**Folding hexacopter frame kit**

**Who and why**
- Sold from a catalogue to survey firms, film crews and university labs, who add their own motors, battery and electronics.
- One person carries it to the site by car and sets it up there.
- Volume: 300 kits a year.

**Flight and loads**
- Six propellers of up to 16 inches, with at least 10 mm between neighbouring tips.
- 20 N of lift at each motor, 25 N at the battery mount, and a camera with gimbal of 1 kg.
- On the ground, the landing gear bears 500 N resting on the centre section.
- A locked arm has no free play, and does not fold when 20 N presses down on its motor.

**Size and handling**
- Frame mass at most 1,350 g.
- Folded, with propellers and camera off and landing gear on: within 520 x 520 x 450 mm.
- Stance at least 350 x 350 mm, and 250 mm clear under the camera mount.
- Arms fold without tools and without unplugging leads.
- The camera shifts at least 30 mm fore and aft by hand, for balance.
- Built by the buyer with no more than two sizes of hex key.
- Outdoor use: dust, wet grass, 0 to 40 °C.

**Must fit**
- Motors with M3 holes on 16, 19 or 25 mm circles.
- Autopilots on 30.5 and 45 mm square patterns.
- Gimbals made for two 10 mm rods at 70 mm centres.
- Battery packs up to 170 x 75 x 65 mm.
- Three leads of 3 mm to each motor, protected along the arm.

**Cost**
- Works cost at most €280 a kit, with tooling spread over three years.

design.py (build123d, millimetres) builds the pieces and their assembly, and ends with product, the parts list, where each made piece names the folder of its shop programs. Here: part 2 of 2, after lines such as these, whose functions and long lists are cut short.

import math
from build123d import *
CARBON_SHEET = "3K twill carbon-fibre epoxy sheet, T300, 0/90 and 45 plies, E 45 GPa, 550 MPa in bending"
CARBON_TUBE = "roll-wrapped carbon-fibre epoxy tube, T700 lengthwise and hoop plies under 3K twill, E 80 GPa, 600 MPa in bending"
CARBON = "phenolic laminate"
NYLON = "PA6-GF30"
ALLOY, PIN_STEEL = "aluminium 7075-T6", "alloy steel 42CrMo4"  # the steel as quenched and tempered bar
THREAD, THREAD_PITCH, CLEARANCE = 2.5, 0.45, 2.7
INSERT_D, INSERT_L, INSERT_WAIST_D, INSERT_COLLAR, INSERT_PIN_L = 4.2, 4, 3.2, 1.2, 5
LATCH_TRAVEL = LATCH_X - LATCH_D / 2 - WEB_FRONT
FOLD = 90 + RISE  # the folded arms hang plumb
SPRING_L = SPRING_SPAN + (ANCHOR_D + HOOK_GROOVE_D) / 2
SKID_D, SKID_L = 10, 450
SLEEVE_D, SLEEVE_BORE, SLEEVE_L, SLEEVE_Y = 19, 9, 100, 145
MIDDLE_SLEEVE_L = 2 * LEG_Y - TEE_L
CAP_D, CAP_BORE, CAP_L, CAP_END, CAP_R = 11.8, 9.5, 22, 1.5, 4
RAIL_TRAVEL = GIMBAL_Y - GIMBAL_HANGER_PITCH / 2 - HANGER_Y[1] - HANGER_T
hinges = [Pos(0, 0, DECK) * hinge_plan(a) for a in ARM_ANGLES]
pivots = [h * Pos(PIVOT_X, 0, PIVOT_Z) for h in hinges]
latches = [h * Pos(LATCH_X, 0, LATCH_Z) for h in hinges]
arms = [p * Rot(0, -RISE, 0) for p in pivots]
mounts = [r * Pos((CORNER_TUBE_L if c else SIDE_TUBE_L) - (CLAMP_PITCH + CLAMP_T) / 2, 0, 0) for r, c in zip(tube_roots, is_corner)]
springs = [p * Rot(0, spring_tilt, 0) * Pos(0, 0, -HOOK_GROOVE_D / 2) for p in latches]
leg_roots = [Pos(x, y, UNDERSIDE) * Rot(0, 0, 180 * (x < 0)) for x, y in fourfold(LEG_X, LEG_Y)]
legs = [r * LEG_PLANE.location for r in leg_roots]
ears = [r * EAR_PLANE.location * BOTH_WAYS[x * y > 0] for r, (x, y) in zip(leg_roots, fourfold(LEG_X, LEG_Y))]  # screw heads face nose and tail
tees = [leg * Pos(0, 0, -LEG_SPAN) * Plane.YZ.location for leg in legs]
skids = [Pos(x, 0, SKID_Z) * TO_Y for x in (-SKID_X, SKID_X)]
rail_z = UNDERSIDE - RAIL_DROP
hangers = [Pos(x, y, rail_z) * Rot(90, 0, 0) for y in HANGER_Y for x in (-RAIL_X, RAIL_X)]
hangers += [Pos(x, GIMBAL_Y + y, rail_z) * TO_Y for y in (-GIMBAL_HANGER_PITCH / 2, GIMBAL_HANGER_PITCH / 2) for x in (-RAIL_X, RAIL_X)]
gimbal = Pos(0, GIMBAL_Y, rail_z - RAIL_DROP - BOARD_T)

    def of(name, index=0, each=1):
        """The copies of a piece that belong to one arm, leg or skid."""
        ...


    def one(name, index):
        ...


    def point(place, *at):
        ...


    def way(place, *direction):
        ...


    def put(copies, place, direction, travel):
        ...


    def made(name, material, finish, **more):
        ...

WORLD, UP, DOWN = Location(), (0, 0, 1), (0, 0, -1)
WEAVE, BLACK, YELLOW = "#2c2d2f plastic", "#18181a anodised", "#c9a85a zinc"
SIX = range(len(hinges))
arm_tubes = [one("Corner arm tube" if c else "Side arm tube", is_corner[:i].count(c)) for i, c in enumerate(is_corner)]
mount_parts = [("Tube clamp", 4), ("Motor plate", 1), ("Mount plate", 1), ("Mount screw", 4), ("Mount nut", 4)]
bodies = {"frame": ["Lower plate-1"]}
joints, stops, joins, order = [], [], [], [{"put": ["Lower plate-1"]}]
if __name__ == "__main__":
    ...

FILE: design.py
    for i, root in enumerate(leg_roots):
        joins += [[one("Leg socket", i), c, "overmould"] for c in of("Flange insert", i, 4)]
        order += [{"group": f"leg socket {i + 1}", "steps": [{"put": of("Flange insert", i, 4)}, put(of("Leg socket", i), root, DOWN, 10)]},
                  put([f"@leg socket {i + 1}"], root, DOWN, 40), put(of("Flange screw", i, 4), root, UP, 15)]

    for i, place in enumerate(hangers):
        joins += [[one("Grommet", i), one("Rail hanger", i), "snap"], *[[one("Rail hanger", i), c, "overmould"] for c in of("Insert", i, 2)]]
        order.append({"group": f"hanger {i + 1}", "steps": [
            {"put": of("Insert", i, 2)}, put(of("Rail hanger", i), place, (0, -1, 0), 10), put(of("Grommet", i), place, UP, 10)]})
        if i < 4:
            order += [put([f"@hanger {i + 1}"], WORLD, DOWN, 20), put(of("Hanger screw", i, 2), WORLD, UP, 10)]
    order += [put(of("Battery post", 0, 4), WORLD, DOWN, 20), put(of("Post screw", 0, 4), WORLD, UP, 12)]

    for i in SIX:
        n, h = i + 1, hinges[i]
        fixed, moving, latch = one("Hinge bracket", i), one("Arm socket", i), one("Latch pin", i)
        bodies[f"arm {n}"] = [moving, arm_tubes[i], *of("Pivot washer", i, 2), *of("Pinch screw", i, 2),
                              *[c for name, each in mount_parts for c in of(name, i, each)]]
        bodies[f"latch {n}"] = [latch, *of("Latch knob", i, 2), *of("Knob screw", i, 2)]
        # with the arm folded the latch runs on past 0 to the slot's stop, its spring still taut, and the ramp brings it back
        joints += [
            {"name": f"latch {n}", "type": "slide", "on": "frame", "moves": f"latch {n}", "at": point(latches[i], 0, 0, 0),
             "axis": way(h, -1, 0, 0), "range": [0, LATCH_TRAVEL]},
            {"name": f"fold {n}", "type": "hinge", "on": "frame", "moves": f"arm {n}", "at": point(pivots[i], 0, 0, 0),
             "axis": way(h, 0, 1, 0), "range": [0, FOLD], "after": {f"latch {n}": LATCH_TRAVEL}, "holds_by": [latch, moving]}]
        stops += [{"joint": f"fold {n}", "at": at, "between": [moving, fixed]} for at in (0, FOLD)]
        stops += [{"joint": f"latch {n}", "at": 0, "between": [latch, moving]}, {"joint": f"latch {n}", "at": LATCH_TRAVEL, "between": [latch, fixed]}]
        joins += [[one(pin, i), fixed, "press"] for pin in ("Anchor pin", "Pivot pin")]
        joins += [[c, moving, "press"] for c in of("Pivot washer", i, 2)]
        joins += [[arm_tubes[i], moving, "clamp"], *[[c, arm_tubes[i], "clamp"] for c in of("Tube clamp", i, 4)]]
        order += [
            {"group": f"socket {n}", "steps": [
                {"put": [moving]}, *[put(of("Pivot washer", 2 * i + k), h, (0, side, 0), 10) for k, side in enumerate((1, -1))]]},
            {"group": f"hinge {n}", "steps": [
                {"put": [fixed]}, put(of("Anchor pin", i), h, (0, -1, 0), 30), put([f"@socket {n}"], arms[i], (1, 0, 0), 30),
                put(of("Pivot pin", i), h, (0, -1, 0), 30), put(of("Pivot screw", i), h, (0, 1, 0), 10),
                put([latch], h, (0, 1, 0), 30), put(of("Latch spring", i), springs[i], (-1, 0, 0), 15),
                *[put(of(name, 2 * i + k), h, (0, side, 0), 15) for k, side in enumerate((1, -1)) for name in ("Latch knob", "Knob screw")]]},
            put([f"@hinge {n}"], WORLD, UP, 40), put(of("Lower screw", i, 4), WORLD, DOWN, 10)]
    order += [put(["Upper plate-1"], WORLD, UP, 20), put(of("Upper screw", 0, 24), WORLD, UP, 10)]

    for i, m in enumerate(mounts):
        order += [
            put([arm_tubes[i]], m, (1, 0, 0), 35), put(of("Pinch screw", i, 2), m, (0, -1, 0), 12),
            put(of("Tube clamp", 2 * i, 2), m, UP, 20), put(of("Motor plate", i), m, UP, 20), put(of("Mount screw", i, 4), m, UP, 40),
            put(of("Tube clamp", 2 * i + 1, 2), m, DOWN, 25), put(of("Mount plate", i), m, DOWN, 15), put(of("Mount nut", i, 4), m, DOWN, 10)]

    for i, (place, ear) in enumerate(zip(legs, ears)):
        joins += [[one("Leg", i), one("Leg socket", i), "clamp"]]
        joins += [[one("Skid tee", i), gripped, "clamp"] for gripped in (one("Leg", i), one("Skid", i // 2))]
        order += [put(of("Leg", i), place, DOWN, 25), put(of("Leg nut", i), ear, DOWN, 20), put(of("Leg screw", i), ear, UP, 20)]
    for i, place in enumerate(skids):
        soft = [one("Middle sleeve", i), *of("End sleeve", i, 2), *of("Skid cap", i, 2)]
        joins += [[c, one("Skid", i), "press"] for c in soft]  # stretched over the tube
        order.append({"group": f"skid {i + 1}", "steps": [
            {"put": of("Skid", i)}, put(of("Middle sleeve", i), place, UP, SKID_L / 2 + SLEEVE_L / 2),
            *[put(of(name, 2 * i + k), place, direction, travel) for k, direction in enumerate((DOWN, UP))
              for name, travel in (("Skid tee", 190), ("End sleeve", 140), ("Skid cap", 25))]]})
        order += [put([f"@skid {i + 1}"], legs[2 * i], DOWN, 20)]
        for k in (2 * i, 2 * i + 1):
            order += [put(of("Tee screw", k, 3), tees[k], UP, 20), put(of("Tee nut", k, 3), tees[k], DOWN, 10)]

    bodies["rails"] = [*of("Rail", 0, 2), *of("Rail plug", 0, 2), *of("Rail core", 0, 2), *of("Rail cap", 0, 2), *of("Rail screw", 0, 2),
                       "Gimbal board-1", *of("Gimbal screw", 0, 8),
                       *of("Rail hanger", 1, 4), *of("Grommet", 1, 4), *of("Insert", 1, 8)]
    joints.append({"name": "rails", "type": "slide", "on": "frame", "moves": "rails", "at": [0, 0, rail_z], "axis": [0, 1, 0],
                   "range": [-RAIL_TRAVEL, 0], "holds_by": ["Grommet-1", "Rail-1"]})
    stops += [{"joint": "rails", "at": -RAIL_TRAVEL, "between": ["Rail hanger-5", "Rail hanger-3"]},
              {"joint": "rails", "at": 0, "between": ["Rail plug-1", "Grommet-1"]}]
    # the gimbal board's grommets grip by friction, and can be pushed along the rails by hand too
    joins += [[one("Grommet", row + i), one("Rail", i), "press"] for i in (0, 1) for row in (4, 6)]
    joins += [[one(name, i), one("Rail", i), "glue"] for i in (0, 1) for name in ("Rail plug", "Rail core")]
    order += [
        {"group": "payload carrier", "steps": [
            {"put": ["Gimbal board-1"]}, *[put([f"@hanger {n}"], WORLD, UP, 20) for n in (5, 6, 7, 8)], put(of("Gimbal screw", 0, 8), WORLD, DOWN, 10),
            put(of("Rail", 0, 2), WORLD, (0, -1, 0), 110),
            *[put(of(name, 0, 2), WORLD, (0, 1, 0), 12) for name in ("Rail core", "Rail cap", "Rail screw")]]},
        put(["@payload carrier"], WORLD, (0, 1, 0), 260), put(of("Rail plug", 0, 2), WORLD, (0, -1, 0), 12),
        put(["Battery board-1"], WORLD, DOWN, 20), put(of("Board screw", 0, 4), WORLD, DOWN, 10)]

    def every(joint, value):
        return {f"{joint} {i + 1}": value for i in SIX}

    product = {
        "name": "ZD850 PRO V2 folding hexacopter frame",
        "yearly": 300,
        "pieces": {
            **{k: v for name in ("Lower plate", "Upper plate", "Motor plate", "Mount plate", "Battery board", "Gimbal board")
               for k, v in made(name, CARBON, WEAVE, stock=CARBON_SHEET).items()},
            **{k: v for name in ("Side arm tube", "Corner arm tube", "Leg", "Skid", "Rail")
               for k, v in made(name, CARBON, WEAVE, stock=CARBON_TUBE).items()},
            **made("Hinge bracket", ALLOY, BLACK), **made("Arm socket", ALLOY, BLACK),
            **made("Battery post", ALLOY, BLACK), **made("Latch knob", "aluminium 6061-T6", "#c0181e anodised"),
            **made("Pivot pin", PIN_STEEL, YELLOW), **made("Latch pin", PIN_STEEL, "zinc steel"),
            **made("Latch spring", "spring steel", "zinc steel"),  # music wire, baked after plating
            **made("Rail plug", "aluminium 6061-T6", BLACK),
            **made("Rail core", "aluminium 6061-T6", BLACK), **made("Rail cap", "aluminium 6061-T6", BLACK),
            **made("Tube clamp", NYLON, "black plastic"), **made("Leg socket", NYLON, "black plastic"),
            **made("Skid tee", NYLON, "black plastic"), **made("Rail hanger", NYLON, "black plastic"),
            # every screw that ends in a tapped hole goes in with medium thread locker, which no join says
            **{name: {"bought": size, "finish": "blackened steel"} for name, size in {
                "Upper screw": "ISO4762 M2.5x6", "Lower screw": "ISO4762 M2.5x8", "Post screw": "ISO4762 M2.5x8",
                "Flange screw": "ISO4762 M2.5x8", "Knob screw": "ISO4762 M2.5x12", "Leg screw": "ISO4762 M2.5x12",
                "Pinch screw": "ISO4762 M2x8", "Mount screw": "ISO7380 M3x35", "Board screw": "ISO7380 M2.5x6",
                "Hanger screw": "ISO7380 M2.5x6", "Gimbal screw": "ISO7380 M2.5x6", "Rail screw": "ISO7380 M2.5x6", "Mount nut": "ISO10511 M3",
                "Leg nut": "ISO10511 M2.5", "Tee nut": "ISO10511 M2.5"}.items()},
            "Pivot screw": {"bought": "ISO7380 M3x5", "finish": "stainless steel"},
            "Tee screw": {"bought": "ISO4762 M2.5x14", "finish": "stainless steel"},
            "Anchor pin": {"bought": "slotted spring pin ISO 8752 2.5 x 24, heavy duty", "material": "spring steel",
                           "finish": YELLOW, "grams": 0.55, "flexible": True},
            "Pivot washer": {"bought": "NYLON M4"},
            **{name: {"bought": "moulded-in brass insert M2.5 x 4, two knurled collars of 4.2 and a waist", "material": "brass C360",
                      "finish": "brass", "grams": 0.23,
                      "threads": [{"male": False, "d": THREAD, "pitch": THREAD_PITCH, "from": [0, 0, 0], "to": [0, 0, -INSERT_L]}]}
               for name in ("Insert", "Flange insert")},
            "Grommet": {"bought": "rubber rail grommet for a 10 mm tube and a 13 mm hole, 3 mm panel, with a gripping bead",
                        "material": "rubber EPDM", "finish": "black rubber", "grams": 0.6, "flexible": True},
            "Skid cap": {"bought": f"soft tube end cap for a 10 mm tube, {CAP_L} long", "material": "TPE", "finish": "black plastic", "grams": 1.1},
            **{name: {"bought": f"foam skid sleeve for a 10 mm tube, {SLEEVE_D} x {length}, cut from extruded tube and grooved",
                      "material": "foam", "finish": "black foam", "grams": grams}
               for name, length, grams in (("End sleeve", SLEEVE_L, 2.1), ("Middle sleeve", MIDDLE_SLEEVE_L, 1.8))},
        },
        "bodies": bodies,
        "joins": joins,
        "joints": joints,
        "stops": stops,
        "springs": [{"copy": one("Latch spring", i), "from": [f"latch {i + 1}", point(s, 0, 0, 0)], "to": ["frame", point(s, 0, 0, SPRING_L)]}
                    for i, s in enumerate(springs)],
        "order": order,
        "show": [
            {"move": {**every("latch", LATCH_TRAVEL), "rails": -RAIL_TRAVEL}, "seconds": 0.8},
            {"move": every("fold", FOLD), "seconds": 2.2},
            {"move": every("fold", 0), "seconds": 2.2},
            {"move": {**every("latch", 0), "rails": 0}, "seconds": 0.8}],
        "tools": [{"on": "Gimbal board-1", "at": point(gimbal, 0, 0, 0), "payload_kg": 1}],
        "carries": [{"on": ["Upper plate-1"], "newtons": 500}],  # the landing gear's rating of 50 kg
        "spec": {"grams": 1210,
                 "loads": [{"on": "Motor plate-1", "newtons": 20, "way": [0, 0, 1]},  # a rotor's lift at 2 g and an estimated 6 kg
                           {"on": "Battery board-1", "newtons": 25, "way": [0, 0, -1]},  # the battery, estimated
                           {"on": "Gimbal board-1", "newtons": 10, "way": [0, 0, -1]}]},
    }
